Hand-over note: clinic visit with a hospital equipment distributor

The distributor sells and rents cleaning machines to clinics. It wants an indoor service robot that drives itself along mapped corridors and fills them with disinfectant fog, so that staff need not carry foggers at night. It expects 300 a year, at a middle price.

What they need:
- A liquid payload of 15.5 kg, and at least 2 L of fog an hour.
- 3.5 hours on a charge, at an average draw of 255 W.
- Fog released at least 1.0 m above the floor. The whole machine must be no taller than 1.35 m, so that staff see over it.
- No wider than 500 mm, and able to turn round on the spot in a corridor 0.8 m wide.
- No more than 55 kg dry, as two people lift it into a van.
- At least 0.4 m/s. Ramps of 1:12 and door strips 8 mm high, with a full tank.
- An emergency stop that halts it within 0.3 m from full speed, also down the ramp. One stuck switch must not defeat it.
- Staff can push it by hand when it is stopped or switched off.
- The liquid level can be read with the power off.
- Water-based disinfectant will be spilled in filling. It must not reach the electrics.

It must park on the docks they already own. These are 140 mm tall, with two contacts 104 and 122 mm above the floor that give 29.4 V at 8 A, and infrared beacons at 78 mm. They also have hand chargers with a two-pin GX16 plug.

We are a sheet-metal shop with our own welders. At this volume there is no money for injection moulds or die-casting tools; only cheap tooling can be written off.

# The design

I start with weight, because it sets drives and brakes. I estimate 46 kg dry; adding up the pieces gives nearer 51, so I calculate with the heavier figure. With tank and bath full that is about 68 kg. A 1:12 ramp then asks for 68 × 9.81 × 0.083 = 55 N. The door strip asks for more, and I size for 10 mm instead of 8.

**Turning in 0.8 m**

Two driven wheels on one axis let the robot turn on the spot. If I put them 75 mm from the rear of a body 528 long and 360 wide, the front corners swing at √(453² + 180²) = 487 mm, a circle of 0.97 m. That fails. With the wheels near the middle, the worst corner is 270 behind and 180 beside the axis, or 325 mm, so the circle is 0.65 m. Four castors then carry the ends.

Six wheels don't stay on the floor by themselves. When the front castors stand on a 10 mm strip, the middle of the base rises by 5 mm and fixed drive wheels would hang free. So each wheel rides on a milled aluminium carrier, on two 12 mm hardened rods, with 15 mm of travel each way. Four springs of 2.35 N/mm, squeezed by 29 mm, press down with 273 N. That is less than the empty body's 422 N, as are the 367 N with the drive wheels on a 10 mm strip, so the castors keep their load. With the wheels' own weight the tyres carry about 344 N.

With a full tank the front castors carry about 216 N. A strip meets them 25 mm ahead of their axles and 10 mm up, which takes some 16 N off them, and a 75 mm castor needs 0.93 of its load to climb 10 mm: 200 × 0.93, or about 186 N. That is 7 N m a wheel and a friction of 0.54. I choose 150 mm hub motors, 5 N m rated and 12 peak, with no reducer. At 64 rpm they give 0.5 m/s, and their rated 133 N covers the ramp more than twice.

The carrier's ball bushes sit 36 apart on each rod, 176 above the floor. Climbing puts about 270 N on the worst one, against a rating of 410. The full 12 N m would bring about 440 N, so that peak must stay momentary.

**Where 15.5 litres go**

In the base the tank would be 150 high at most and take 0.10 m² of a 0.19 m² floor that wheels, battery and driver also need. It would also put liquid beside the electrics. I hang it in a cabinet on the front of a column instead. This raises the centre of mass to an estimated 0.45 m when full, so I make the base plate and base shell of steel, and the welded bodies of column, cabinet and head of aluminium.

The column is a closed box, 75 × 360, of 1.5 mm sheet. The full tank's 158 N, 137 mm ahead of its middle, makes 22 N m and about 1 MPa at the large front window. The sheet's thickness is therefore a matter of welding and dents.

For fog I take ultrasonic discs of 550 ml/h under a shallow bath. Three give 1.65 L/h and fall short; four give 2.2. A peristaltic pump of 80 ml/min keeps up easily. An 80 mm fan blows along the bath and round a baffle, where large drops fall out. The fog then climbs a 50 mm pipe inside the column to an outlet on the head, 1,200 above the floor. Condensate runs back down the same way.

**Keeping disinfectant off the electrics**

The filler neck is sealed on the cabinet's roof, so a spill stays outside. A float switch of its own cuts the pump if the bath overfills, and a standpipe spills 10 mm below the fan's opening. A tray under bath, pump and valve drains by hose to the floor. The deck sits on the base like a lid, on a sponge strip. A clear window in the cabinet's cover shows the translucent tank's level without power.

Battery, driver and a 24 V regulator lie low between two frame plates. Computer, controller, power board and a 12 V converter stand on the upper plate. The mist unit's nine leads pass one sealing grommet into the dry column, where their board sits behind the service hatch. Motor leads rise through grommets with slack for the springs.

**Stopping, and being pushed**

Each hub has a spring-applied brake of 4 N m; together they hold 2 × 4 / 0.075 = 107 N, nearly twice the ramp's pull. Down the ramp 52 N are left to slow 68 kg, which takes 0.16 m from 0.5 m/s. With the brakes' delay I allow 0.25 m, which covers about 0.08 s; 0.12 s would use up the 0.3 m. The tyres need a friction of 0.31 for this. The stop button's two contacts each open a relay of their own, in series in the drive supply.

Two held buttons in series, one in each side of the column and 865 high, lift the brakes from the battery, even with the power off. The controller shuts down with a tenth of the charge left, to keep this possible.

A lidar looks out of a slot 50 high across the nose and sees about 260 degrees. A camera, four ultrasonic rangers, two of them facing back, and four floor sensors help it. A foam bumper leads the nose by 52 mm in the middle and gives 45. That is enough for a stop from 0.3 m/s on the level only if the brakes bite within 0.05 s, which is to be tested. The robot runs at 0.5 only while the sensors find a metre free.

**Making and building 300 a year**

The body is laser-cut, bent or rolled, welded and powder coated; the frame is two laser-cut plates, screwed to posts. Brake bends in sheet up to 2 mm share one inside radius of 2 mm. The tank is rotationally moulded and the front cover vacuum formed with 3 degrees of draft, as both need only cheap tools. The bath is cut from polypropylene sheet and hot-air welded. Necks, bosses and flanges are turned. Wheels, castors, sensors, electronics other than the two boards, pump, fan and valves are bought.

Assembly goes upward: base plate, posts and rods; carriers and wheels; the upper plate pressed down on the springs; shell; column; cabinet with bath and tank; head. The battery goes in last through a front door, so the robot is built dead. For service, the bath has a door with six thumb screws behind the front cover, and the fog pipe lifts out with its top block.

**Check against the note**

- Payload 15.5 kg: met. At the full mark, 16 mm below its ceiling, the tank holds about 16.1 L. Moulded 1% small each way, it still holds 16.1 × 0.97 = 15.6 L. If it were 12 mm less deep from front to back, it would hold 14.9 L there, and take the payload only when brimful.
- Fog 2 L/h: 2.2 by the discs' rating; delivery at the outlet is to be tested.
- 3.5 hours: met with a new pack. 35 Ah would give 3.55 h at 255 W, but only 3.2 h with the reserve kept. So the pack has 25.9 V × 40 Ah = 1,036 Wh, and 1,036 × 0.9 / 255 = 3.7 h. Its 56 cells, 21 mm thick and 70 long, fit a case of 130 × 210 × 134: 45 stand in five rows of nine, and 11 lie above them, behind the recess for the plugs. How soon ageing eats the 4% to spare has to be worked out.
- Outlet and height: met, both 1,200 mm, between the note's 1,000 and 1,350.
- Width: met, about 382 of 500 mm over the outside level hose and the right release button, and 423 with the castors swung outward.
- Turning: met, 0.65 m in a corridor of 0.8.
- Dry mass: to be weighed; I estimate 46 to 51 kg, against 55 allowed.
- Speed: met, 0.5 m/s where 0.4 is asked, while a metre ahead is free; otherwise 0.3 or less.
- Ramp: met, 55 N against 133 rated.
- Door strips: met from rest on dry tile. 8 mm asks for only 0.79 of the front castors' load: (216 − 16) × 0.79 = 158 N, less than the 186 above and a friction of 0.46. The drive wheels' own climb asks for 33.7 / 67 = 0.50, and 5.8 N m each of their 12 peak; rubber on dry tile gives about 0.6. On damp tile the full robot has to take them rolling, which is to be tested.
- Stop within 0.3 m: estimated at 0.25 down the ramp; to be tested.
- One stuck switch: met for the stop button's contacts and their relays, and for the release buttons. A single release button, stuck down, would cut the drives but keep the brakes lifted. With two in series, letting go of either one brakes; pushing takes both hands.
- Pushing by hand: met while the battery holds charge. There is no mechanical release, so with the pack out the robot stays braked. That stays open: the hubs need a hand release, unless the distributor can do without.
- Level without power: met, down to 20 mm above the tank's floor.
- Spills: to be tested with clean water.
- Docks and chargers: the sizes fit; parking is to be tested. The contact strips lie at 104 and 122, the receivers at 78. Seven cells at 4.2 V take the 29.4 V, a 10 A fuse passes the 8 A, and a two-pin GX16 socket takes the hand charger. The stop button stands 6 mm further out, but above a 140 mm dock.
- Price: not costed; parts and hours at 300 a year have to be added up before release.

Two weak spots remain. The bumper doesn't cover a stop from 0.5 m/s, or from 0.3 down a ramp, and its ends fall back level with the nose, so the lidar must guard the corners. From 0.5 the bumper would have to give about 105 mm on the level, so either it must become deeper or the sensors' stop must be proven safe before release. Down a ramp the controller holds the robot to 0.15 m/s unless a metre is free; with the same 0.05 s, in which it gains 0.04 m/s, it then stops in about 32 mm. There is no bumper behind, so the robot may only reverse slowly over floor it has just seen. Someone can still step in, so two rangers in the rear face, 240 above the floor and clear of the docks, must find the way free too.

design.py (build123d, millimetres) builds the pieces and their assembly, and ends with product, the parts list, where each made piece names the folder of its shop programs. Its other words: bodies: what moves as one, the first standing still; joins: how the copies of a body hold; joints: a tree, each at 0 in the pose drawn; holds_by: the pair that keeps a setting, or hand, or load; stops: copies that meet at the end of a range; rolls: how it runs on the floor; springs: their two ends; cables: drawn only; order: each copy with the way it comes from, and how far; show: about six seconds of the product at work; comes_out: pulls right out; along: threaded on before the wire is fixed; in_place: wound, tied or threaded where it sits; carries: the load of its use; yearly: how many are made in a year; spec: the ratings, loads, sizes and flows of such a product; drives: what moves each axis; tools: tool points with their payload. Part 1 of 5:

FILE: design.py
"""Indoor mist disinfection robot: two sprung hub wheels, four castors, a welded sheet body and an ultrasonic mist unit.

The robot drives toward -x; its left side is -y. Frame plates, body sheets, bath walls and hoses are drawn about the robot's datum
(the floor under the middle of the base), so that neighbours share their sizes; the other pieces have their own origin.
"""

import math

from build123d import *


# ---- Sheet, screws and their holes
SHEET, THIN, PLATE, BASE_T = 1.5, 1.2, 3, 4  # body, head and panel, stools and shelf, base plate and foot
BEND_R = 2  # inside radius of all brake bends up to 2 mm
CLEAR = {3: 3.4, 4: 4.5, 6: 6.6}
PITCH = {3: 0.5, 4: 0.7, 6: 1, 8: 1.25, 16: 1.5}
CLINCH = {3: (4.2, 6.3, 1.5), 4: (5.4, 7.9, 2), 6: (8.7, 11, 4)}  # self-clinching nuts: shank, body, height
STANDOFF_D, HATCH_STANDOFF, STUD_D = 4.2, (7.1, 4), 6  # self-clinching: standoff M3, standoff M4 and its length, stud M6
LEAD_IN, TAP_L = 0.5, 17  # chamfer of a bore; thread in the ends of posts and rods
INSERT_D = {4: 5}  # holes of heat-set inserts
SINK_D = 6.8  # countersink for ISO 10642 M3
PILOT, PILOT_L, PILOT_CLEAR = 2.3, 12, 3.2  # for 2.9 tapping screws in plastic
WASHER_T, WASHER_FIT = 1.5, 1.2  # sealing washers, free and squeezed
FOAM_T, FOAM_FIT = 3, 2  # gaskets of bath lid and screen, free and squeezed
STRIP_T, STRIP_W, STRIP_IN = 1.8, 3, 0.3  # sponge strip in the cover's 1.2 seam, and how far it stands back

# ---- Outside
HALF = 180  # half the width of base, column and cabinet
INNER = HALF - SHEET
FRONT, REAR, NOSE = -260, 260, -268
SKIRT_Z, SEAM_Z, DECK_Z, TOP_Z = 108, 355, 383, 1045
SHELL_TOP = SEAM_Z - 1.2
RIM_W, RIM_R = 13, BEND_R + SHEET  # the shell's top is folded inward all round, and carries the deck's seal
RIM_Z, FOOT_Z = SHELL_TOP - RIM_R, SEAM_Z + 1.5  # where that fold starts; the foot plate's underside, which the deck's skirt laps as a drip edge
DECK_SEAL_IN, DECK_SEAL_W, DECK_SEAL_T = 4, 8, 4  # squeezed to 2.7, and still by a sixth with the frame 0.6 high
NOSE_TAB_X, NOSE_TAB_W, NOSE_SCREWS = NOSE + RIM_W + BEND_R, 20, [(-125, 370), (125, 370)]  # they hold the deck's nose down on the seal
NOSE_TUBE_D, NOSE_TUBE_WALL, NOSE_TUBE_L = 8, 1.5, NOSE_TAB_X - NOSE - SHEET
SLOT_X, SLOT_Z0, SLOT_Z1 = -40, 280, 330
COLUMN_X0, COLUMN_X1 = 44, 119
FOOT_X, HEEL_Z = 130, 398  # where the 45 degree slopes meet deck and rear face
KNEE_FRONT_Z = DECK_Z + FOOT_X - COLUMN_X0
KNEE_REAR_Z = HEEL_Z + REAR - COLUMN_X1
KNEE_FRONT_R, KNEE_REAR_R, SHOULDER_R = 100, 50, 50
CROWN_Z, CROWN_HALF = TOP_Z - SHOULDER_R - 20, 92
CABINET_SEAM, CABINET_X1, CABINET_Z = -116, 41, 495
SPACER_L, COVER_T, COVER_SIDE_T = 30, 3.3, 3.1  # the cover is 4 mm sheet, as it thins at its front and its sides
CABINET_X0 = CABINET_SEAM - SPACER_L - COVER_T
CABINET_H, CABINET_MID = TOP_Z - CABINET_Z, (TOP_Z + CABINET_Z) / 2
BACK_X = CABINET_X1 - SHEET  # inside of the cabinet's back
HEAD_HALF, HEAD_TOP = 95, 1150
HEAD_X0, HEAD_X1, HEAD_X2, HEAD_X3 = 30, 67, 153, 210  # front foot, top, top, rear foot
HEAD_Z = TOP_Z + THIN
OUTLET_X, OUTLET_D, OUTLET_H = 110, 70, 50
PANEL_X, PANEL_W, PANEL_L = 199.5, 340, 160
PANEL_HOLES = [(x, y) for x in (-160, 160) for y in (-70, 70)]
HATCH_W, HATCH_L, PANEL_GASKET_T = 302, 132, 4  # the standoffs leave the foam 2.5
STIFFENER_L, STIFFENER_H, STIFFENERS = 280, 12, [(0, -32), (0, 42)]
PULL_AT, PULL_W, PULL_L = (0, -52), 74, 24
SCREEN_W, SCREEN_H = 174, 108
SCREEN_BODY, SCREEN_LIFT = (165, 100, 12), 1.5  # outline of a 7 inch panel; it stands in the middle of the flat between two bends
TANK_BOLTS = [(y, z) for y in (-138, 138) for z in (774, 955)]
TUBE_D, TUBE_WALL, TUBE_L = 16, 4, COLUMN_X1 - SHEET - CABINET_X1  # carries each tank screw through the column, and backs the sheet under its head
TUBE_SOCKET_D, TUBE_SOCKET_L, DRILL_POINT = 13, 33, 118  # for the tank boss's pilot
ANTENNA_AT = (-70, 1029)
TAB_W, TAB_Z = 140, 62
STOP_AT, METER_AT, BUTTON_AT, SOCKET_AT = (-82, 178), (3, 190), (77, 181), (112, 181)
METER_W, METER_H = 62, 32
CONTACT_Z, CONTACT_L, CONTACT_W, CONTACT_PITCH = 113, 70, 12, 18
DOCK_EYES = [(-15, 78), (15, 78)]
SONARS = [(-160, 200), (160, 200)]
REAR_SONARS = [(-110, 240), (110, 240)]  # above the docks; they pass between the stools as the shell comes down
RELEASE_AT, BUTTON_HOLE = ((COLUMN_X0 + COLUMN_X1) / 2, 865), 19.4  # brake releases, at hand height in both sides of the column
CAMERA_AT, CAMERA_W, CAMERA_H = (0, 368.5), 64, 15  # in the deck's nose
FLOOR_EYE_REACH, FLOOR_EYE_Y, FLOOR_EYE_SPLAY, FLOOR_EYE_DIP = 225, 73, 40, 25  # from the wheels' middle; turned outward and down
FLOOR_EYE_HOLES, FLOOR_EYE_H, FLOOR_EYE_T = 30, 42, 4.5
RAIL_X, RAIL_TAB, RAIL_HOLES = -257.5, 45, [(-237, -30), (-237, 30)]  # carries the contact edge
EDGE_R, EDGE_HALF, EDGE_Z0, EDGE_Z1 = 310, 172, 83, 106  # its face is an arc about the wheels' middle, inside the body's turning circle
EDGE_TAPER, SENSOR_WAY = (40, 12), (-98, 58)  # its ends thin by so much along and up
DOOR_HALF, DOOR_TOP, DOORWAY_HALF, DOORWAY_TOP = 131, 275, 108, 263  # the battery slides out at the front
DOOR_T = PLATE  # stays flat on its gasket between the screws
DOOR_X, DOOR_HOLES = FRONT + SHEET - HATCH_STANDOFF[1], [(y, z) for y in (-120, 120) for z in (122, 252)]  # its inside, on standoffs like the panel's

# ---- Running gear
WHEEL_X, WHEEL_D, WHEEL_W, TRACK = -10, 150, 45, 255
AXLE_Z, AXLE_D, AXLE_FLAT = WHEEL_D / 2, 16, 6.5
CASTOR_REACH, CASTOR_Y, CASTOR_H, CASTOR_D, CASTOR_TRAIL = 203, 149, 100, 75, 25
CASTOR_PLATE, CASTOR_HOLES, CASTOR_HOLE_D, CASTOR_WASHER_T = (77, 57, 2.5), (61.5, 42), 8.2, 1.6  # top plate of the 75 mm castor
CASTORS = [(WHEEL_X + i * CASTOR_REACH, j * CASTOR_Y) for i in (-1, 1) for j in (-1, 1)]
CASTOR_TURN = [115, 150, 225, 200]  # the way each wheel trails, from +x
FLOOR_EYES = [(WHEEL_X + i * FLOOR_EYE_REACH, j * FLOOR_EYE_Y, 90 + 90 * i + i * j * FLOOR_EYE_SPLAY) for i in (-1, 1) for j in (-1, 1)]  # x, y and turn
GUARD_Y, GUARD_L, GUARD_BEVEL, GUARD_END, GUARD_Z, GUARD_T = -165, 220, 30, -80, 42, 2
GUARD_HOLES = [(x, y) for x in (-99, 99) for y in (-120, -92)]
TRAVEL, GUIDE_D, GUIDE_X, GUIDE_Y = 15, 12, 50, -84  # suspension
ROD_D, ROD_CHAMFER, STOP_POST_D = GUIDE_D - 0.02, 0.8, 20  # the rods are ground for the ball bushes
CARRIER_L, CARRIER_T, CARRIER_Z0, CARRIER_Z1, STEM_W = 130, 30, 143, 209, 44
BUSH_D, BUSH_L, SPRING_SEAT_T, CAP_T, CAP_SCREW_X = 21, 30, 2.5, 8, 15  # two LM12UU on each rod, 36 apart
BLOCK_T, BLOCK_Y, BLOCK_SCREW_Y, NOTCH_W, NOTCH_Y = 12, -52, -61, 54, -66
CARRIER_Y, CARRIER_TAP_L = GUIDE_Y - CARRIER_T / 2, 14
CARRIER_LEVELS = (0.5 - AXLE_FLAT, CARRIER_Z0 - AXLE_Z, CARRIER_Z1 - AXLE_Z)  # over the axle: the stem's end, the bar's underside and top
# 2.35 N/mm, 68 N as fitted: the four lift 273 N of the empty body's 422, and 367 N on a 10 mm sill, so the castors stay down. The tyres carry 344 N and,
# with a full tank, the front castors 216 N: from rest these take 186 N to climb that sill, which is a friction of 0.54 and 7 N m a wheel
SPRING_OD, SPRING_WIRE, SPRING_COILS, SPRING_FREE = 21.5, 1.9, 7.5, 67.5
BUFFER_H, MOTOR_GROMMET, MOTOR_HOLE = 10, (0, -22), 32  # the motor's plug, 12 x 26, passes the hole

# ---- Frame and what it carries
BASE_Z = SKIRT_Z + BASE_T  # top of the base plate
SHELF_Z0, SHELF_Z1 = 262, 266  # top plate
POST_AF, POST_H, POST_Y, MID_POST_X = 17, SHELF_Z0 - BASE_Z, 142, 118
POSTS = [(x, j * POST_Y) for x in (WHEEL_X - CASTOR_REACH, WHEEL_X + CASTOR_REACH, MID_POST_X) for j in (-1, 1)]
SPRING_L = SHELF_Z0 - BLOCK_T - CARRIER_Z1 - SPRING_SEAT_T
RING_T = CARRIER_Z0 - TRAVEL - BASE_Z - BLOCK_T
RING_D, RING_BORE = 28, GUIDE_D - 0.4  # the bump ring grips its rod
STOP_POST_H = SHELF_Z0 - CARRIER_Z1 - BUFFER_H - TRAVEL
STOOL_X0, STOOL_X1, STOOL_Y0, STOOL_Y1, STOOL_R = 15, 244, 127, 164, 4
STOOL_FEET = [32, MID_POST_X, WHEEL_X + CASTOR_REACH]
COLUMN_BOLT_X, DOWEL_X, DOWEL_D, DOWEL_SEAT = [168, 212, 234], 62, 6, 5.97  # an undersize reamer, for an ISO 2338 m6 dowel
WAY_X, WAY_Y = 168, 126  # the top plate is open behind this, for cables and the rear fittings
LUG_W, LUG_L, LUG_H, LUG_HOLE = 20, 20, 18, 12.5
SHELL_LUGS = [((REAR - SHEET, y), 180) for y in (-75, 75)] + [((x, j * INNER), -90 * j) for x in (-160, -102) for j in (-1, 1)]
BATTERY, BATTERY_PLAY = (130, 210, 134), 1
PLUG_BAY, PLUG_BAY_Z = (40, 150), 90  # a recess in the pack's front: with the door off, a hand unplugs it before it moves
BATTERY_PLUG, DATA_PLUG, BATTERY_SOCKET_H = (-50, 42), (-50, -42), 6
PAD_T, PAD_FIT, PAD_FACE, PAD_Z = 10, 7, (80, 20), 40  # the door's foam, under the pack's grip, holds the battery against the tray's back
BATTERY_X, BATTERY_Z = DOOR_X + PAD_FIT + BATTERY[0] / 2, BASE_Z + SHEET
STRAP_X, STRAP_W, STRAP_FOOT = -152, 40, 24
STRAP_HOLES = [(STRAP_X + i * 11, j * 120) for i in (-1, 1) for j in (-1, 1)]
FUNNEL_L, FUNNEL_H, FUNNEL_HALF = 75, 22, (DOORWAY_HALF + 1.5, BATTERY[1] / 2 + 0.5)  # the tray's sides narrow from the doorway to the hoop
DRIVER_X, DRIVER, DRIVER_HOLES = 120, (97, 150, 31), (60, 142)
DRIVER_PLATE, DRIVER_PLATE_HOLES = (130, 157, 2), (116, 90)  # the driver comes out downward on it
DRIVER_PLUGS = {"left": (-38, -22), "right": (-38, 22), "supply": (24, 10), "CAN": (24, -25), "brakes": (24, 45)}
CLIP_Z = SHELF_Z0 - 22  # the heavy leads run here, in clips under the top plate
LIDAR_X, LIDAR_D, LIDAR_PCD, SEAT_H, LIDAR_BASE_H, LIDAR_WAY = -190, 76, 56, 6, 24, 86
CONVERTER_X, CONVERTER, CONVERTER_HOLES = 4, (74, 74, 32), (40, 64)
REGULATOR_X = -74  # on the base plate, in the same case as the converter
COMPUTER_AT, COMPUTER, COMPUTER_HOLES, SOCKET_PITCH = (108, -64), (90, 110, 42), (101, 96), 14
BRACKET_Y, BRACKET_H, BRACKET_W, BRACKET_L = -5, 50, 84, 96
BRACKET_FEET = [(COMPUTER_AT[0] + i * 28, BRACKET_Y + 11) for i in (-1, 1)]
CONTROLLER_AT, CONTROLLER, CONTROLLER_HOLES = (COMPUTER_AT[0], -58), (72, 76), (62, 66)
CONTROLLER_PLUGS = (27, 13, -1)  # three rows of four
CONTROLLER_REAR = [(-15, -28), (-15, 28)]  # sockets of the rear rangers
PCB_T, PCB_CORNER, VOLTS, MIST_VOLTS = 1.6, 2, 25.9, 24
POWER_AT, POWER_BOARD, POWER_HOLES, POWER_Z = (107, 70), (110, 100), (100, 90), SHELF_Z0 + 14
POWER_PLUGS = {"battery": (45, -28), "dock": (46, -6), "charger": (46, 10), "meter": (46, 23), "button": (46, 34),
               "driver": (-45, -28), "sprayer": (-46, 4), "converter": (-46, 30), "stop": (-22, 43), "signal": (-9.25, 27),
               "release": (11, 17.3), "brakes": (11, -0.5)}
CUP_BORE, CUP_DEPTH, CUP_WALL, CUP_FLANGE, CUP_PCD = 58, 26, 3, (84, 4), 74  # 14 of finger room round the button's head
STOP_HOLE, STOP_KEY = 22.3, (3.2, 13)  # hole and key notch of IEC 60947-5-1
CONTACT_BLOCK, CONTACT_WINDOW, CONTACT_SPIGOT, BACKING_T = (84, 40, 4), (66, 30), SHEET - 0.2, 2.5
SLEEVE_D, SLEEVE_L, CONTACT_WASHER_T = 6, CONTACT_BLOCK[2] + SHEET + BACKING_T, 0.8  # each screw clamps its strip on a brass sleeve, not on plastic
CONTACT_HOLES = [(x, y) for x in (-24, 24) for y in (-CONTACT_PITCH / 2, CONTACT_PITCH / 2)]

# ---- Mist unit
HANGERS, HANGER_L = [(y, z) for y in (-90, 90) for z in (528, 1000)], 14
COVER_GAP, COVER_EDGE_R, COVER_DRAFT, COVER_LUG_T, COVER_LUG_W = 1.2, 8, 3, 2, 30
COVER_LUGS = [((-115, TOP_Z - SHEET), (0, -1)), ((115, TOP_Z - SHEET), (0, -1)), ((-INNER, 560), (1, 0)), ((INNER, 560), (-1, 0))]
COVER_HOLES = [(y + LUG_HOLE * u, z + LUG_HOLE * v) for (y, z), (u, v) in COVER_LUGS]
COVER_DEEP, COVER_SCREWS = CABINET_SEAM - COVER_GAP - CABINET_X0, [(-y, z - CABINET_MID) for y, z in COVER_HOLES]
TANK_X0, TANK_X1, TANK_HALF, TANK_Z0, TANK_Z1, TANK_R, TANK_WALL = -143, 33, 173, 700, 1018, 20, 4  # holds 16.1 L at the full mark; the room round it takes 1% of moulding scatter
TANK_X, SHELF_T, SHELF_NOSE = (TANK_X0 + TANK_X1) / 2, PLATE, (-144, -150, 108)
BEAD_R, BEAD_DEEP, BEADS = 40, 8.3, [(-1, -100), (-1, 0), (-1, 100), (1, -62), (1, 62)]  # side and y of the beads that stiffen the broad faces
BAR_W, BAR_SPACER_L, BAR_Z0, BAR_LUG = 20, 20, TANK_Z0 - 7, ((0, TOP_Z - SHEET), (0, -1))  # a bar in the middle bead holds the tank against two foam pads
BAR_X, BAR_HOLE, TANK_PADS, TANK_PAD_T = CABINET_SEAM - BAR_SPACER_L, (0, TOP_Z - SHEET - LUG_HOLE), [(0, 745), (0, 975)], 9
BOSS_PILOT, BOSS_PILOT_L = 11, 32.5
FILLER_AT, FILLER_THREAD, FILLER_PITCH, NECK_D, NECK_HOLE = (-46, 0), 60, 2, 74, 86  # the neck hangs from the roof, and slides in a grommet in the tank
NECK_FLANGE, NECK_PCD, NECK_GASKET_T, NECK_Z = (98, 3), 87, 1, TOP_Z + 0.8
CAP_D, CAP_SEAT, NECK_END = 68, -3.5, -36
NECK_RELIEF = (FILLER_THREAD + 0.6, CAP_SEAT - 16, CAP_SEAT - 12)  # diameter, from, to
GAUGE_AT, GAUGE_THREAD, GAUGE_SPIGOT, GAUGE_NECK_H, GAUGE_WAY = (-20, 73), (30, 1.5), 38, 8, (31, 104)
FEED_AT, FEED_SPIGOT, FEED_FLANGE, FEED_H = (-20, 134), 24, 34, 6  # the tank's outlet
WALL, FAN_WALL, INSERT_DEEP = 8, 12, 8  # of the bath; the fan's inserts sit in blind holes
BATH_X0, BATH_Y0, BATH_Y1, BATH_Z0, BATH_Z1 = -122, -156, 72, 538, 680
BATH_IN_X0, BATH_IN_X1, BATH_IN_Y0, BATH_IN_Y1 = BATH_X0 + WALL, BACK_X - WALL, BATH_Y0 + WALL, BATH_Y1 - FAN_WALL
BATH_EARS = [(-167, 592), (-167, 660), (83, 556), (83, 585)]
LID_Z, LID_SPACER_D = BATH_Z1 + FOAM_FIT, 4.5
LID_HOLES = [(x, y) for x in (BATH_X0 + WALL / 2, BACK_X - WALL / 2) for y in (-140, -75, -10, 55)]
BAFFLE_X, BAFFLE_END = -30, -100
FAN_AT, FAN_BORE, FAN_HOLES = (-72, 638), 76, 71.5  # 80 mm fan
AIR_AT, AIR_D = (FAN_AT[0], FAN_AT[1] + 4), 60  # its way into the bath: the sill stays dry on a slope of 10 degrees
ATOMISERS = [(FAN_AT[0], y) for y in (-112, -64, -16, 32)]
FLOAT_AT, OVERFILL_AT, DRAIN_AT, DRAIN_TURN, INLET_AT = (16, -134), (-12, -134), (-8, -108), 245, (5, 663)
STANDPIPE_AT, STANDPIPE_Z = (-2, -44), 602  # it spills 10 over the high level and 10 under the fan's sill
ACCESS_AT, ACCESS, ACCESS_RIM, ACCESS_T = (-44, 638), (168, 48), 16, 5  # hand hole in the bath's front, over the discs
ACCESS_HOLES = [(ACCESS_AT[0] + i * ACCESS[0] / 2, ACCESS_AT[1] + j * (ACCESS[1] + ACCESS_RIM) / 2) for i in (-1, 0, 1) for j in (-1, 1)]
ACCESS_INSERT, ACCESS_PILOT = (6, 8), 5.9  # shank and flange, and the hole that it is melted into; the flange is the gasket's stop
VENT_AT = (-97, 625)  # where the outside hose starts
VENT_THREAD, DRAIN_THREAD, TAIL_THREAD = (12, 1.5), (16, PITCH[16]), (8, PITCH[8])  # diameter, pitch
PUMP_X, PUMP_AT, PUMP_HOLES, PUMP_PORTS = -76, (147, 616), 50, 18
PUMP_ROOF_Z, PUMP_MOUNTS = PUMP_AT[1] + 37, [(PUMP_X + 16, PUMP_AT[1] + i * 20) for i in (-1, 1)]
MIST_AT, MIST_BOARD, MIST_HOLES, MIST_STANDOFF = (101, 89), (80, 116), (44, 106), 8  # x and y on the column's front slope: dry, and under the hatch
MIST_PLUGS = {"supply": (4, -42), "link": (-15, -42), "tank": (-30, -42), "bath": (25, -33), "mist 1": (25, -20), "mist 2": (25, -8), "mist 3": (25, 4),
              "mist 4": (25, 16), "fan": (25, 29), "overfill": (-12, 43), "pump": (-24, 43)}
HARNESS_AT, HARNESS_HOLE, HARNESS_PITCH, HEAD_WAY = (130, 590), 40, 9, (82, -56)  # the hole passes the plugs
HARNESS = {"mist 1": (-1, -1, 4), "mist 2": (0, -1, 4), "mist 3": (1, -1, 4), "bath": (-1, 0, 3), "mist 4": (0, 0, 4), "overfill": (1, 0, 3),
           "fan": (-1, 1, 3), "tank": (0, 1, 3), "pump": (1, 1, 3)}  # column and row in the grommet, and the lead's diameter
SIGHT_Y, SIGHT_W, SIGHT_Z0, SIGHT_Z1, SIGHT_LAP, SIGHT_T = 100, 12, 724, 998, 7, 2  # level window before a bead of the translucent tank; its top is the full mark
SIGHT_AT = (-SIGHT_Y, (SIGHT_Z0 + SIGHT_Z1) / 2 - CABINET_MID)
TRAY_RIM, TRAY_FLOOR, TRAY_H, TRAY_LIP, TRAY_T = (-129, 37, 160), (-100, 33, 131), 17.5, 3, 1.8  # front, back and half the width; 2 mm sheet, as it thins
TRAY_Z, TAP_STEM, TAP_HOLE = CABINET_Z + SHEET, 22, 28
TANK_TAP_AT, WASTE_AT, WASTE_THREAD = (-52, 112), (0, 112), (12, 1.5)
WASTE_Y, WASTE_Z, WASTE_D = INNER - 7, 70, 9  # the tray's hose goes down beside the right wheel's guard
PIPE_D, PIPE_WALL, RISER_X, DUCT_Z = 50, 2.5, 87, 640  # 50 mm PVC pipe
ELBOW_SEAT, ELBOW_RING_Z, RISER_SEAT, RISER_CHAMFER = 27, 45, 16, 1.5
RISER_L = 393  # 2 short of the elbow's floor, which takes up the column's tolerance
RISER_Z0 = HEAD_Z + RISER_SEAT - RISER_L
DUCT_FLANGE, DUCT_HUB, DUCT_HOLES = (104, 2.8), (60, 14), (84, 36)
OFFSET_X0, OFFSET_X1, OFFSET_W, OFFSET_H, SPIGOT_D = 56, 144, 78, 60, 58
RISER_BORES = [(PIPE_D + 0.1, RISER_SEAT), (PIPE_D - 2 * PIPE_WALL, 38)]  # diameter, depth; the first is a cement socket for 50 mm pipe
OUTLET_BORES = [(SPIGOT_D, 18), (SPIGOT_D - 6, 40)]
RING_LEAD_ANGLE, RING_LEAD_L = 20, 3  # its mouth, 60.2, gathers the outlet's O-ring, which stands at 58.6
RING_LEAD_W = RING_LEAD_L * math.tan(math.radians(RING_LEAD_ANGLE))
OFFSET_HOLES = [(66, -30), (66, 30)]
HEAD_HOLES = [(x, y) for x in (58, 105) for y in (-74, 74)]
HEAD_LIP_X, HEAD_SCREW_Y = 192, 60
SPEAKER_AT, SPEAKER_HOLES = (152, 64), 46
CLAMP_HOLES = [(73, -22), (73, 10)]

UP, DOWN, AHEAD, ASTERN, LEFT, RIGHT = (0, 0, 1), (0, 0, -1), (-1, 0, 0), (1, 0, 0), (0, -1, 0), (0, 1, 0)
ON = (Align.CENTER, Align.CENTER, Align.MIN)
UNDER = (Align.CENTER, Align.CENTER, Align.MAX)
SLOPE = Plane((PANEL_X, 0, HEEL_Z + REAR - PANEL_X), x_dir=RIGHT, z_dir=(1, 0, 1))
SCREEN_FACE = Plane(((HEAD_X2 + HEAD_X3) / 2, 0, (HEAD_TOP + HEAD_Z) / 2), x_dir=RIGHT, z_dir=(HEAD_TOP - HEAD_Z, 0, HEAD_X3 - HEAD_X2))
SCREEN_FACE = SCREEN_FACE.shift_origin(SCREEN_FACE.from_local_coords((0, SCREEN_LIFT, 0)))
BROW_FACE = Plane((HEAD_X0, 0, HEAD_Z), x_dir=LEFT, z_dir=(HEAD_Z - HEAD_TOP, 0, HEAD_X1 - HEAD_X0))
MIST_WALL = Plane((*MIST_AT, DECK_Z + FOOT_X - MIST_AT[0]), x_dir=(1, 0, -1), z_dir=(1, 0, 1))
BROW_HOLES = [(-HEAD_SCREW_Y, 13), (HEAD_SCREW_Y, 13)]
SIDES = [Location((WHEEL_X, 0, 0)), Location((WHEEL_X, 0, 0), (0, 0, 180))]  # left and right drive


# ---- Sketch helpers

def outline(points, radii=0):
    """A polygon whose corners are rounded by radii (one for all, or one each)."""
    corners = [Vector(p) for p in points]
    radii = radii if isinstance(radii, (list, tuple)) else [radii] * len(corners)
    runs = []
    for before, corner, after, r in zip(corners[-1:] + corners, corners, corners[1:] + corners[:1], radii):
        a, b = (before - corner).normalized(), (after - corner).normalized()
        half = math.radians(a.get_angle(b)) / 2
        back = r / math.tan(half)
        runs.append((corner + a * back, corner + (a + b).normalized() * (r / math.sin(half) - r), corner + b * back, r))
    edges = []
    for (start, middle, end, r), following in zip(runs, runs[1:] + runs[:1]):
        if r:
            edges.append(Edge.make_three_point_arc(start, middle, end))
        if (following[0] - end).length > 1e-6:
            edges.append(Edge.make_line(end, following[0]))
    face = Face(Wire(edges))
    return face if face.normal_at().Z > 0 else -face


def folded(points, t, radii=BEND_R):
    """The section of a bent sheet: points are the sharp corners of one face, the metal lies to their left, radii are inside."""
    path = [Vector(p) for p in points]
    radii = radii if isinstance(radii, (list, tuple)) else [radii] * (len(path) - 2)
    ways = [(b - a).normalized() for a, b in zip(path, path[1:])]
    lefts = [Vector(-w.Y, w.X) for w in ways]
    other = [p + (a + b) * (t / (1 + a.dot(b))) for p, a, b in zip(path, lefts[:1] + lefts, lefts + lefts[-1:])]
    turns_left = [a.cross(b).Z > 0 for a, b in zip(ways, ways[1:])]
    near = [0, *(r + t * left for r, left in zip(radii, turns_left)), 0]
    far = [0, *(r + t * (not left) for r, left in zip(radii, turns_left)), 0]
    return outline(path + other[::-1], near + far[::-1])


def window(u0, u1, v0, v1, radii=0):
    return outline([(u0, v0), (u1, v0), (u1, v1), (u0, v1)], radii)


def centred(w, h, radii=0, at=(0, 0)):
    return window(at[0] - w / 2, at[0] + w / 2, at[1] - h / 2, at[1] + h / 2, radii)


def level(z):
    return Plane.XY.offset(z)


def across(x):
    return Plane.YZ.offset(x)


def along(y):
    """A side view (x, z) at y; it faces -y."""
    return Plane.XZ.offset(-y)


def grid(pitch, at=(0, 0)):
    return [(at[0] + i * pitch[0] / 2, at[1] + j * pitch[1] / 2) for i in (-1, 1) for j in (-1, 1)]


def ring(d, count, at=(0, 0), start=0):
    turns = [math.radians(start + 360 * k / count) for k in range(count)]
    return [(at[0] + d / 2 * math.cos(a), at[1] + d / 2 * math.sin(a)) for a in turns]


def both_drives(points):
    """Points of the left drive, about its wheel's axle, and those of the right one, in the robot's plan."""
    return [(WHEEL_X + s * x, s * y) for s in (1, -1) for x, y in points]


def holes(plane, points, d, depth=5):
    with Locations(plane), Locations(*points):
        Hole(d / 2, depth)


def tapped(plane, points, d, depth):
    """Blind tapped holes, drilled three pitches deeper than the thread."""
    holes(plane, points, d, depth)
    holes(plane, points, d - PITCH[d], depth + 3 * PITCH[d])


def reamed(z0, z1, points, d):
    """H7 bores through a piece, with a lead-in at both ends."""
    for z, turn in ((z1, 0), (z0, 180)):
        with Locations(*[Location((x, y, z), (turn, 0, 0)) for x, y in points]):
            CounterSinkHole(d / 2, d / 2 + LEAD_IN, z1 - z0, 90)


def sunk(plane, points):
    """Holes for M3 countersunk screws."""
    with Locations(plane), Locations(*points):
        CounterSinkHole(CLEAR[3] / 2, SINK_D / 2, 5, 90)


def hexagon(flats, z0, z1):
    extrude(level(z0) * outline(ring(flats / math.cos(math.pi / 6), 6)), z1 - z0)


def section(points, radii=0):
    """Half the section of a turned piece, as (diameter, z)."""
    return Plane.XZ * outline([(d / 2, z) for d, z in points], radii)


def at(point, way=UP, x=None):
    return Location(Plane(point, x_dir=x, z_dir=way))


def on(plane, points, flip=False):
    """Places on a plane, facing its way, or the other way."""
    return [at(plane.from_local_coords((u, v, 0)), plane.z_dir * (-1 if flip else 1), plane.x_dir) for u, v in points]


GUIDES = [(-GUIDE_X, GUIDE_Y), (GUIDE_X, GUIDE_Y)]
BLOCK_HOLES = [(-GUIDE_X, BLOCK_SCREW_Y), (GUIDE_X, BLOCK_SCREW_Y)]
CASTOR_BOLTS = [p for c in CASTORS for p in grid(CASTOR_HOLES, c)]
SHELL_HOLES = [(x + LUG_HOLE * math.cos(math.radians(a)), y + LUG_HOLE * math.sin(math.radians(a))) for (x, y), a in SHELL_LUGS]
COLUMN_BOLTS = [(x, j * POST_Y) for j in (-1, 1) for x in COLUMN_BOLT_X]
STOOL_SCREWS = [(x, j * POST_Y) for j in (-1, 1) for x in STOOL_FEET]
DOWELS = [(DOWEL_X, j * POST_Y) for j in (-1, 1)]
DRIVER_SCREWS, DRIVER_PLATE_SCREWS = grid(DRIVER_HOLES, (DRIVER_X, 0)), grid(DRIVER_PLATE_HOLES, (DRIVER_X, 0))
REGULATOR_SCREWS, FLOOR_EYE_SCREWS = grid(CONVERTER_HOLES, (REGULATOR_X, 0)), [p for x, y, turn in FLOOR_EYES for p in ring(FLOOR_EYE_HOLES, 2, (x, y), turn + 90)]
BASE_TAPS = both_drives(GUARD_HOLES) + STRAP_HOLES + DRIVER_PLATE_SCREWS + REGULATOR_SCREWS + FLOOR_EYE_SCREWS + RAIL_HOLES
CONVERTER_SCREWS, COMPUTER_SCREWS = grid(CONVERTER_HOLES, (CONVERTER_X, 0)), grid(COMPUTER_HOLES, COMPUTER_AT)
SHELF_NUTS = CONVERTER_SCREWS + COMPUTER_SCREWS + BRACKET_FEET
LIDAR_HOLES, LIDAR_SCREWS = ring(LIDAR_PCD, 4, start=45), ring(LIDAR_PCD, 4, (LIDAR_X, 0), 45)
BUSH_SEATS, CAP_HOLES = [(-GUIDE_X, 0), (GUIDE_X, 0)], [(-CAP_SCREW_X, 0), (CAP_SCREW_X, 0)]
SPEAKER_SCREWS = [(SPEAKER_AT[0] + i * SPEAKER_HOLES / 2, SPEAKER_AT[1]) for i in (-1, 1)]
PUMP_SCREWS = [(PUMP_AT[0], PUMP_AT[1] + i * PUMP_HOLES / 2) for i in (-1, 1)]
FAN_SCREWS = grid((FAN_HOLES, FAN_HOLES), FAN_AT)
HEAD_LIP_HOLES = [(HEAD_LIP_X, -HEAD_SCREW_Y), (HEAD_LIP_X, HEAD_SCREW_Y)]
CUP_HOLES, CUP_STUDS = ring(CUP_PCD, 3, start=90), ring(CUP_PCD, 3, STOP_AT, 90)
NECK_HOLES, NECK_SCREWS = ring(NECK_PCD, 4, start=45), ring(NECK_PCD, 4, FILLER_AT, 45)
DUCT_SCREWS = grid(DUCT_HOLES, (0, DUCT_Z))


# ---- Frame

def make_base_plate():
    face = level(SKIRT_Z)
    with BuildPart() as plate:
        extrude(face * window(FRONT + 2.5, REAR - 2.5, 1 - INNER, INNER - 1, 5), BASE_T)
        wheel, stem = WHEEL_D / 2 + 5, NOTCH_W / 2
        opening = outline([(-wheel, -156), (wheel, -156), (wheel, -101), (stem, -101), (stem, NOTCH_Y), (-stem, NOTCH_Y), (-stem, -101), (-wheel, -101)], 4)
        for side in SIDES:
            extrude(side * (face * opening), BASE_T, mode=Mode.SUBTRACT)
        for cut in (window(222, REAR + 9, -48, 48, 6), centred(80, 140, 12, (BATTERY_X, 0)), centred(DRIVER[0] + 4, DRIVER[1] + 4, 3, (DRIVER_X, 0)),
                    centred(WASTE_D + 1, 30, 4, (WASTE_AT[0], WASTE_Y + 10))):  # dock leads, air for the battery, driver, waste hose
            extrude(face * cut, BASE_T, mode=Mode.SUBTRACT)
        holes(face, POSTS + both_drives(GUIDES + BLOCK_HOLES), CLEAR[6])
        holes(face, CASTOR_BOLTS, STUD_D)
        holes(face, SHELL_HOLES, CLEAR[4])
        holes(face, both_drives([MOTOR_GROMMET]), MOTOR_HOLE)
        holes(face, [SENSOR_WAY], 20)
        holes(face, BASE_TAPS, 4)
    return plate.part


def make_driver_plate():
    """Carries the wheel driver, and gives its heat to the air under the robot."""
    with BuildPart() as plate:
        extrude(centred(*DRIVER_PLATE[:2], 4), DRIVER_PLATE[2])
        holes(Plane.XY, grid(DRIVER_PLATE_HOLES), CLEAR[4])
        holes(Plane.XY, grid(DRIVER_HOLES), CLINCH[4][0])
    return plate.part


def make_castor_pad():
    with BuildPart() as pad:
        extrude(centred(CASTOR_PLATE[0] + 4, CASTOR_PLATE[1], 6), SKIRT_Z - CASTOR_H)
        holes(Plane.XY, grid(CASTOR_HOLES), CLEAR[6], 10)
        holes(Plane.XY, [(0, 0)], 28, 10)  # room for the post's screw
    return pad.part


def make_frame_post():
    with BuildPart() as post:
        with BuildSketch():
            RegularPolygon(POST_AF / 2, 6, major_radius=False)
        extrude(amount=POST_H)
        for z in (0, POST_H):
            tapped(level(z), [(0, 0)], 6, TAP_L)
    return post.part


def make_top_plate():
    nose, waist = -235, POST_Y + 13
    side = [(nose, waist), (STOOL_X0 - 12, waist), (STOOL_X0 - 3, STOOL_Y1), (STOOL_X1, STOOL_Y1), (STOOL_X1, WAY_Y), (WAY_X, WAY_Y)]
    with BuildPart() as plate:
        extrude(level(SHELF_Z0) * outline(side + [(x, -y) for x, y in side[::-1]], 5), SHELF_Z1 - SHELF_Z0)
        for j in (-1, 1):
            extrude(level(SHELF_Z0) * centred(100, 72, 12, (-132, j * 86)), SHELF_Z1 - SHELF_Z0, mode=Mode.SUBTRACT)
        face = level(SHELF_Z1)
        holes(face, POSTS + both_drives(GUIDES + BLOCK_HOLES + [(0, GUIDE_Y)]), CLEAR[6])
        holes(face, LIDAR_SCREWS, CLEAR[3])
        holes(face, grid(POWER_HOLES, POWER_AT), STANDOFF_D)
        holes(face, [(STOOL_FEET[0], j * POST_Y) for j in (-1, 1)], CLINCH[6][0])
        holes(face, SHELF_NUTS, CLINCH[4][0])
    return plate.part


def make_right_stool():
    with BuildPart() as stool:
        extrude(across(STOOL_X0) * folded([(STOOL_Y0, SHELF_Z1), (STOOL_Y1, SHELF_Z1), (STOOL_Y1, FOOT_Z), (STOOL_Y0, FOOT_Z)], PLATE, STOOL_R), STOOL_X1 - STOOL_X0)
        holes(level(SHELF_Z1), [(x, POST_Y) for x in STOOL_FEET], CLEAR[6])
        holes(level(FOOT_Z), [(x, POST_Y) for x in STOOL_FEET], 13)  # for the driver
        holes(level(FOOT_Z), [(x, POST_Y) for x in COLUMN_BOLT_X], CLINCH[6][0])
        holes(level(FOOT_Z), DOWELS[1:], DOWEL_SEAT)
    return stool.part


def make_left_stool():
    with BuildPart() as stool:
        add(make_right_stool())
        mirror(about=Plane.XZ, mode=Mode.REPLACE)
    return stool.part


def make_wheel_guard():
    end, corner = GUARD_L / 2, GUARD_Y + GUARD_BEVEL
    top = SKIRT_Z - GUARD_T - BEND_R
    with BuildPart() as guard:
        plan = [(-end, GUARD_END), (-end, corner), (GUARD_BEVEL - end, GUARD_Y), (end - GUARD_BEVEL, GUARD_Y), (end, corner), (end, GUARD_END)]
        extrude(level(GUARD_Z) * folded(plan, GUARD_T), SKIRT_Z - GUARD_Z)
        for i in (-1, 1):  # a tab under the base plate at each end
            extrude(along(GUARD_END) * centred(8, 16, at=(i * end, SKIRT_Z)), GUARD_END - corner - 4, mode=Mode.SUBTRACT)
            tab = [(i * end, top - 4), (i * end, SKIRT_Z), (i * (end - 24), SKIRT_Z)]
            extrude(along(GUARD_END) * folded(tab[::i], GUARD_T), GUARD_END - corner - 6.5)
        holes(level(SKIRT_Z), GUARD_HOLES, CLEAR[4])
    return guard.part


def edge_outline():
    """Contact edge and rail, seen from ahead."""
    side = [(EDGE_HALF - EDGE_TAPER[0], EDGE_Z0), (EDGE_HALF, EDGE_Z0 + EDGE_TAPER[1]), (EDGE_HALF, EDGE_Z1)]
    return outline(side + [(-y, z) for y, z in side[::-1]], 2)


def make_edge_rail():
    """Hangs under the front of the base plate; in a collision its ends bear on the castor pads."""
    with BuildPart() as rail:
        extrude(across(RAIL_X) * edge_outline(), PLATE)
        extrude(across(RAIL_X) * window(-RAIL_TAB - 4, RAIL_TAB + 4, SKIRT_Z - 10, SKIRT_Z), PLATE, mode=Mode.SUBTRACT)  # relief of the bend
        extrude(Plane.XZ * folded([(RAIL_HOLES[0][0] + 8, SKIRT_Z), (RAIL_X, SKIRT_Z), (RAIL_X, EDGE_Z0)], PLATE, STOOL_R), RAIL_TAB, both=True)
        holes(level(SKIRT_Z), RAIL_HOLES, CLEAR[4])
    return rail.part


def make_end_block():
    end, notch = CARRIER_L / 2, NOTCH_W / 2
    with BuildPart() as block:
        plan = [(-end, CARRIER_Y), (-notch, CARRIER_Y), (-notch, NOTCH_Y), (notch, NOTCH_Y), (notch, CARRIER_Y), (end, CARRIER_Y), (end, BLOCK_Y), (-end, BLOCK_Y)]
        extrude(outline(plan, [4, 2, 7, 7, 2, 4, 4, 4]), BLOCK_T)
        reamed(0, BLOCK_T, GUIDES, GUIDE_D)
        holes(Plane.XY, BLOCK_HOLES, 6, 20)
    return block.part


def make_guide_rod():
    d, c = ROD_D, ROD_CHAMFER
    with BuildPart() as rod:
        revolve(section([(0, 0), (d - 2 * c, 0), (d, c), (d, POST_H - c), (d - 2 * c, POST_H), (0, POST_H)]), Axis.Z)
        for z in (0, POST_H):
            tapped(level(z), [(0, 0)], 6, TAP_L)
    return rod.part


def make_wheel_carrier():
    """Drawn about the wheel's axle, in the plane of the rods."""
    end, stem, seat = CARRIER_L / 2, STEM_W / 2, AXLE_D / 2 + 0.1
    low, neck, top = CARRIER_LEVELS
    side = [(seat, AXLE_D / 2), (seat, low), (stem, low), (stem, neck), (end, neck), (end, top)]  # seat for the hub wheel's 16 mm axle
    radii = [seat, 0, 2, 10, 4, 4]
    with BuildPart() as carrier:
        extrude(Plane.XZ * outline(side + [(-x, z) for x, z in side[::-1]], radii + radii[::-1]), CARRIER_T / 2, both=True)
        reamed(neck, top, BUSH_SEATS, BUSH_D)  # for LM12UU ball bushes
        tapped(level(top), [(0, 0)], 6, CARRIER_TAP_L)
        tapped(level(low), CAP_HOLES, 6, CARRIER_TAP_L)
    return carrier.part


def make_axle_cap():
    with BuildPart() as cap:
        extrude(centred(STEM_W + 4, CARRIER_T, 3), CAP_T)
        holes(Plane.XY, CAP_HOLES, CLEAR[6], 10)
    return cap.part


def make_spring():
    with BuildPart() as spring:
        Cylinder(SPRING_OD / 2, SPRING_L, align=ON)
        Hole(SPRING_OD / 2 - SPRING_WIRE)
    return spring.part


def make_bump_ring():
    with BuildPart() as bumper:
        Cylinder(RING_D / 2, RING_T, align=ON)
        Hole(RING_BORE / 2)
    return bumper.part


def make_stop_post():
    with BuildPart() as post:
        Cylinder(STOP_POST_D / 2, STOP_POST_H, align=ON)
        chamfer(post.edges().filter_by(GeomType.CIRCLE), LEAD_IN)
        tapped(level(STOP_POST_H), [(0, 0)], 6, TAP_L)
    return post.part


def make_battery_tray():
    """The battery slides in on it, between its sides and up to its back."""
    x, y = BATTERY[0] / 2, BATTERY[1] / 2
    wide, narrow = FUNNEL_HALF
    with BuildPart() as tray:
        extrude(Plane.XZ * folded([(-x, 0), (x + SHEET, 0), (x + SHEET, 30)], SHEET), y - 6, both=True)
        extrude(centred(STRAP_W + 4, 2 * (y + STRAP_FOOT + 2), 3, (STRAP_X - BATTERY_X, 0)), SHEET)
        for j in (-1, 1):
            run = Vector(FUNNEL_L, j * (narrow - wide))
            side = Plane((1 - x, j * wide, 0), x_dir=(-run.Y, run.X), z_dir=run)
            extrude(side * folded([(-j * 16, 0), (j * SHEET, 0), (j * SHEET, FUNNEL_H)][::j], SHEET), FUNNEL_L)
        extrude(centred(80, 140, 12), SHEET, mode=Mode.SUBTRACT)
        holes(Plane.XY, [(u - BATTERY_X, v) for u, v in STRAP_HOLES], CLEAR[4])
    return tray.part


def make_battery_strap():
    """A hoop that guides the battery and keeps it down."""
    y, high = BATTERY[1] / 2 + BATTERY_PLAY, BATTERY[2] + BATTERY_PLAY
    with BuildPart() as strap:
        hat = [(-y - STRAP_FOOT, 0), (-y, 0), (-y, high), (y, high), (y, 0), (y + STRAP_FOOT, 0)]
        extrude(Plane.YZ * folded(hat, SHEET), STRAP_W / 2, both=True)
        holes(Plane.XY, [(u - STRAP_X, v) for u, v in STRAP_HOLES], CLEAR[4])
    return strap.part


def make_battery_pad():
    with BuildPart() as pad:
        extrude(centred(*PAD_FACE, 3), PAD_T)
    return pad.part


def make_lidar_seat():
    with BuildPart() as seat:
        Cylinder(LIDAR_D / 2 - 1, SEAT_H, align=ON)
        Hole(20)
        holes(Plane.XY, LIDAR_HOLES, CLEAR[3], 10)
    return seat.part


def make_controller_bracket():
    top = SHELF_Z1 + BRACKET_H
    with BuildPart() as bracket:
        step = [(BRACKET_Y - BRACKET_L, top - SHEET), (BRACKET_Y, top - SHEET), (BRACKET_Y, SHELF_Z1), (BRACKET_Y + 19, SHELF_Z1)]
        extrude(across(COMPUTER_AT[0]) * folded(step, SHEET), BRACKET_W / 2, both=True)
        holes(level(SHELF_Z1), BRACKET_FEET, CLEAR[4])
        holes(level(top), grid(CONTROLLER_HOLES, CONTROLLER_AT), STANDOFF_D)
    return bracket.part


def bare_board(size, pitch):
    with BuildPart() as board:
        extrude(centred(*size, PCB_CORNER), PCB_T)
        holes(Plane.XY, grid(pitch), 3.2)
    return board.part


def make_power_board():
    return bare_board(POWER_BOARD, POWER_HOLES)


def make_mist_board():
    return bare_board(MIST_BOARD, MIST_HOLES)


# ---- Base shell

def rim(start, end):
    """The seal's flange on the wall between two outer corners, with the inside to the left. Its ends are mitred, and the corners are welded shut."""
    run, gap = Vector(end) - Vector(start), 0.2
    wall = Plane(start, x_dir=run, z_dir=UP).location
    mitre = [(RIM_W + gap, RIM_W), (RIM_R + gap, RIM_R), (RIM_R + gap, -1)]
    with BuildPart() as flange:
        extrude(wall * (across(0) * folded([(RIM_W, SHELL_TOP), (0, SHELL_TOP), (0, RIM_Z - SHEET)], SHEET)), run.length)
        extrude(wall * outline(mitre + [(run.length - u, v) for u, v in mitre[::-1]]), SEAM_Z, mode=Mode.INTERSECT)
    return flange.part


def make_base_left_side():
    profile = [(FRONT, SKIRT_Z), (REAR, SKIRT_Z), (REAR, RIM_Z), (NOSE, RIM_Z), (NOSE, SLOT_Z1), (SLOT_X, SLOT_Z1), (SLOT_X, SLOT_Z0), (FRONT, SLOT_Z0)]
    with BuildPart() as side:
        extrude(along(-INNER) * outline(profile, [0, 0, 0, 0, BEND_R + SHEET, 0, BEND_R, BEND_R + SHEET]), SHEET)
        add(rim((NOSE, -HALF), (REAR, -HALF)))
    return side.part


def make_base_right_side():
    with BuildPart() as side:
        add(make_base_left_side())
        mirror(about=Plane.XZ, mode=Mode.REPLACE)
    return side.part


def make_base_rear():
    with BuildPart() as shell:
        extrude(across(REAR) * window(-INNER, INNER, SKIRT_Z, RIM_Z), -SHEET)
        add(rim((REAR, -HALF), (REAR, HALF)))
        extrude(across(REAR) * window(-TAB_W / 2, TAB_W / 2, TAB_Z, SKIRT_Z, [4, 4, 0, 0]), -SHEET)
        for cut in (centred(METER_W + 0.4, METER_H + 0.4, at=METER_AT), centred(*CONTACT_WINDOW, 4, (0, CONTACT_Z))):
            extrude(across(REAR) * cut, -SHEET, mode=Mode.SUBTRACT)
        holes(across(REAR), [STOP_AT], CUP_BORE)
        holes(across(REAR), CUP_STUDS, 3)  # flush clinch studs
        holes(across(REAR), [BUTTON_AT], BUTTON_HOLE)  # 19 mm push button
        holes(across(REAR), [SOCKET_AT], 16.4)  # GX16 socket
        holes(across(REAR), DOCK_EYES, 10.4)
        holes(across(REAR), REAR_SONARS, 18.4)  # M18 rangers
    return shell.part

def make_base_front():
    """The front, and the floor and back of the lidar's slot."""
    with BuildPart() as shell:
        extrude(Plane.XZ * folded([(SLOT_X, SLOT_Z1 + 10), (SLOT_X, SLOT_Z0), (FRONT, SLOT_Z0), (FRONT, SKIRT_Z)], SHEET), INNER, both=True)
        holes(level(SLOT_Z0), [(LIDAR_X, 0)], LIDAR_WAY)  # for the lidar's sealing grommet
        holes(across(FRONT), SONARS, 18.4)  # M18 rangers
        extrude(across(FRONT) * window(-DOORWAY_HALF, DOORWAY_HALF, SKIRT_Z - 5, DOORWAY_TOP, [0, 0, 4, 4]), SHEET, mode=Mode.SUBTRACT)
        holes(across(FRONT), DOOR_HOLES, HATCH_STANDOFF[0])
    return shell.part


def make_battery_door():
    with BuildPart() as door:
        extrude(across(DOOR_X) * window(-DOOR_HALF, DOOR_HALF, SKIRT_Z, DOOR_TOP, 4), -DOOR_T)
        holes(across(DOOR_X), DOOR_HOLES, CLEAR[4])
    return door.part


def make_battery_gasket():
    """An arch round the doorway, which leads run-off past it; open below, so that the bay drains."""
    with BuildPart() as gasket:
        extrude(window(1 - DOOR_HALF, DOOR_HALF - 1, SKIRT_Z, DOOR_TOP - 1, 3), PANEL_GASKET_T)
        extrude(window(-DOORWAY_HALF - 1, DOORWAY_HALF + 1, SKIRT_Z - 5, DOORWAY_TOP + 1, [0, 0, 4, 4]), PANEL_GASKET_T, mode=Mode.SUBTRACT)
        holes(Plane.XY, DOOR_HOLES, HATCH_STANDOFF[0])
    return gasket.part


def make_base_brow():
    """The strip over the lidar's slot, and the slot's roof."""
    under = SHELL_TOP - SHEET
    with BuildPart() as brow:
        extrude(Plane.XZ * folded([(NOSE, RIM_Z), (NOSE, SLOT_Z1), (SLOT_X, SLOT_Z1)], SHEET), INNER, both=True)
        add(rim((NOSE, HALF), (NOSE, -HALF)))
        for y, z in NOSE_SCREWS:  # tabs inside the seal, for the deck's nose
            extrude(along(y) * folded([(NOSE + RIM_W - 2, under), (NOSE_TAB_X + SHEET, under), (NOSE_TAB_X + SHEET, z)], SHEET), NOSE_TAB_W / 2, both=True)
            extrude(across(NOSE_TAB_X) * centred(NOSE_TAB_W, 16, [0, 0, 4, 4], (y, z)), SHEET)
        holes(across(NOSE_TAB_X), NOSE_SCREWS, CLINCH[4][0])
    return brow.part


def lug(t, wide):
    """An angle whose upright is welded to a wall at x = 0; its foot carries a clinch nut."""
    with BuildPart() as angle:
        extrude(Plane.XZ * folded([(0, LUG_H), (0, 0), (LUG_L, 0)], t), wide / 2, both=True)
        holes(Plane.XY, [(LUG_HOLE, 0)], CLINCH[4][0])
    return angle.part


def make_shell_lug():
    return lug(SHEET, LUG_W)


def make_cover_lug():
    return lug(COVER_LUG_T, COVER_LUG_W)


def make_stop_cup():
    """Sinks the stop button into the rear face; z = 0 is the shell's inside."""
    deep, (flange, thick), outside = SHEET - CUP_DEPTH, CUP_FLANGE, CUP_BORE + 2 * CUP_WALL
    low = deep - CUP_WALL
    with BuildPart() as cup:
        revolve(section([(STOP_HOLE, deep), (CUP_BORE, deep), (CUP_BORE, 0), (flange, 0), (flange, -thick), (outside, -thick), (outside, low + 0.5), (outside - 1, low), (STOP_HOLE, low)]), Axis.Z)
        extrude(level(low) * window(0, STOP_KEY[1], -STOP_KEY[0] / 2, STOP_KEY[0] / 2), CUP_WALL, mode=Mode.SUBTRACT)
        holes(Plane.XY, CUP_HOLES, CLEAR[3])
    return cup.part


def make_contact_block():
    with BuildPart() as block:
        extrude(centred(*CONTACT_BLOCK[:2], 4), CONTACT_BLOCK[2])
        extrude(centred(CONTACT_WINDOW[0] - 0.6, CONTACT_WINDOW[1] - 0.6, 4), -CONTACT_SPIGOT)  # spigot in the shell's window
        holes(Plane.XY, CONTACT_HOLES, SLEEVE_D + 0.2)
    return block.part


def make_contact_backing():
    with BuildPart() as backing:
        extrude(centred(*CONTACT_BLOCK[:2], 4), BACKING_T)
        holes(Plane.XY, CONTACT_HOLES, SLEEVE_D + 0.2)
    return backing.part


def make_contact_strip():
    with BuildPart() as strip:
        extrude(centred(CONTACT_L, CONTACT_W, 2), PLATE)
        sunk(level(PLATE), [(x, 0) for x, y in CONTACT_HOLES if y > 0])
    return strip.part


# ---- Column and deck

def make_deck():
    land = FOOT_X + 10  # under the column's front
    with BuildPart() as deck:
        extrude(Plane.XZ * folded([(land, DECK_Z), (NOSE, DECK_Z), (NOSE, SEAM_Z)], SHEET), INNER, both=True)
        extrude(across(NOSE) * centred(CAMERA_W + 0.4, CAMERA_H + 0.4, at=CAMERA_AT), SHEET, mode=Mode.SUBTRACT)
        holes(level(DECK_Z), [WASTE_AT], 16)
        holes(across(NOSE), NOSE_SCREWS, CLEAR[4])
    return deck.part


def make_nose_tube():
    """Welded behind the deck's nose; its screw clamps it on a tab of the brow."""
    with BuildPart() as tube:
        Cylinder(NOSE_TUBE_D / 2, NOSE_TUBE_L, align=ON)
        Hole(NOSE_TUBE_D / 2 - NOSE_TUBE_WALL)
    return tube.part


def make_left_side():
    """The side of deck and column, rolled over at the shoulder."""
    profile = [(NOSE, SEAM_Z), (REAR, SEAM_Z), (REAR, HEEL_Z), (COLUMN_X1, KNEE_REAR_Z), (COLUMN_X1, CROWN_Z), (COLUMN_X0, CROWN_Z), (COLUMN_X0, KNEE_FRONT_Z), (FOOT_X, DECK_Z), (NOSE, DECK_Z)]
    with BuildPart() as side:
        extrude(along(-INNER) * outline(profile, [0, 0, BEND_R + SHEET, KNEE_REAR_R, 0, 0, KNEE_FRONT_R, 0, BEND_R + SHEET]), SHEET)
        extrude(across(COLUMN_X0) * folded([(-CROWN_HALF, TOP_Z), (-HALF, TOP_Z), (-HALF, CROWN_Z)], SHEET, SHOULDER_R - SHEET), COLUMN_X1 - COLUMN_X0)
        holes(along(-HALF), [RELEASE_AT], BUTTON_HOLE)  # 19 mm push button
    return side.part


def make_right_side():
    with BuildPart() as side:
        add(make_left_side())
        mirror(about=Plane.XZ, mode=Mode.REPLACE)
    return side.part


def shoulders():
    """The top of the column's front and back, inside the crown."""
    return window(-INNER, INNER, CROWN_Z, TOP_Z - SHEET, [0, 0, SHOULDER_R - SHEET, SHOULDER_R - SHEET])


def make_column_front():
    with BuildPart() as front:
        extrude(Plane.XZ * folded([(COLUMN_X0, CROWN_Z), (COLUMN_X0, KNEE_FRONT_Z), (FOOT_X, DECK_Z)], SHEET, KNEE_FRONT_R - SHEET), INNER, both=True)
        extrude(across(COLUMN_X0) * shoulders(), SHEET)
        for cut in (window(-110, 110, 730, 970, 20), window(-34, 34, DUCT_Z - 34, DUCT_Z + 60, 10)):  # ways in for harness and elbow
            extrude(across(COLUMN_X0) * cut, SHEET, mode=Mode.SUBTRACT)
        holes(across(COLUMN_X0), TANK_BOLTS, TUBE_D + 0.3)
        holes(across(COLUMN_X0), HANGERS, 12.3)
        holes(across(COLUMN_X0), [HARNESS_AT], HARNESS_HOLE + 12)
        holes(MIST_WALL, grid(MIST_HOLES), STANDOFF_D)
        holes(across(COLUMN_X0), DUCT_SCREWS, CLINCH[3][0])
    return front.part


def make_column_back():
    with BuildPart() as back:
        extrude(Plane.XZ * folded([(REAR, SEAM_Z), (REAR, HEEL_Z), (COLUMN_X1, KNEE_REAR_Z), (COLUMN_X1, CROWN_Z)], SHEET, [BEND_R, KNEE_REAR_R]), INNER, both=True)
        extrude(across(COLUMN_X1) * shoulders(), -SHEET)
        extrude(SLOPE * centred(HATCH_W, HATCH_L, 4), -SHEET, mode=Mode.SUBTRACT)
        holes(SLOPE, PANEL_HOLES, HATCH_STANDOFF[0], 2)
        holes(across(COLUMN_X1), TANK_BOLTS, CLEAR[6])
        holes(across(COLUMN_X1), [ANTENNA_AT], 10)
    return back.part


def make_column_crown():
    with BuildPart() as crown:
        extrude(level(TOP_Z) * window(COLUMN_X0, COLUMN_X1, -CROWN_HALF, CROWN_HALF), -SHEET)
        holes(level(TOP_Z), [(RISER_X, 0)], PIPE_D + 2)
        holes(level(TOP_Z), [HEAD_WAY], 20)
        holes(level(TOP_Z), HEAD_HOLES + OFFSET_HOLES, CLINCH[4][0])
    return crown.part


def make_foot_plate():
    """Stands on the stools, and runs on to the nose as a frame that presses the deck's seal all round."""
    face = level(FOOT_Z)
    with BuildPart() as foot:
        extrude(face * window(NOSE + SHEET, REAR - SHEET, -INNER, INNER, 2), BASE_T)
        for cut in (window(NOSE + RIM_W, STOOL_X0, 20 - HALF, HALF - 20, 12), window(STOOL_X0 + 22, REAR - 18, -WAY_Y, WAY_Y, 12)):
            extrude(face * cut, BASE_T, mode=Mode.SUBTRACT)
        holes(face, COLUMN_BOLTS + DOWELS, CLEAR[6])
    return foot.part


def make_bolt_tube():
    with BuildPart() as tube:
        Cylinder(TUBE_D / 2, TUBE_L, align=ON)
        Hole(TUBE_D / 2 - TUBE_WALL)
        Hole(TUBE_SOCKET_D / 2, TUBE_SOCKET_L)
        with Locations((0, 0, TUBE_SOCKET_L)):
            Cone(TUBE_SOCKET_D / 2, 0, TUBE_SOCKET_D / 2 / math.tan(math.radians(DRILL_POINT / 2)), align=ON, mode=Mode.SUBTRACT)
    return tube.part


def make_hanger_boss():
    gap = COLUMN_X0 - CABINET_X1
    with BuildPart() as boss:
        revolve(section([(6, 0), (20, 0), (20, gap), (12, gap), (12, HANGER_L - 0.5), (11, HANGER_L), (6, HANGER_L)]), Axis.Z)
    return boss.part


def make_service_panel():
    with BuildPart() as panel:
        extrude(centred(PANEL_W, PANEL_L, 4), THIN)
        extrude(centred(PULL_W + 0.4, PULL_L + 0.4, 2, PULL_AT), THIN, mode=Mode.SUBTRACT)
        holes(Plane.XY, PANEL_HOLES, CLEAR[4])
    return panel.part


def make_panel_stiffener():
    """Keeps the panel's long edges down on the gasket; z = 0 is the panel's inside."""
    with BuildPart() as stiffener:
        extrude(Plane.YZ * folded([(STIFFENER_H, 0), (0, 0), (0, -STIFFENER_H)], THIN), STIFFENER_L / 2, both=True)
    return stiffener.part


def make_panel_gasket():
    with BuildPart() as gasket:
        extrude(centred(PANEL_W - 6, PANEL_L + 1, 4, (0, 1.5)), PANEL_GASKET_T)
        extrude(centred(HATCH_W, HATCH_L, 4), PANEL_GASKET_T, mode=Mode.SUBTRACT)
        holes(Plane.XY, PANEL_HOLES, HATCH_STANDOFF[0])
    return gasket.part


# ---- Mist cabinet

TRAY_PORTS = [(DRAIN_AT, TAP_HOLE), (TANK_TAP_AT, DRAIN_THREAD[0] + 0.5), (WASTE_AT, WASTE_THREAD[0] + 0.5)]
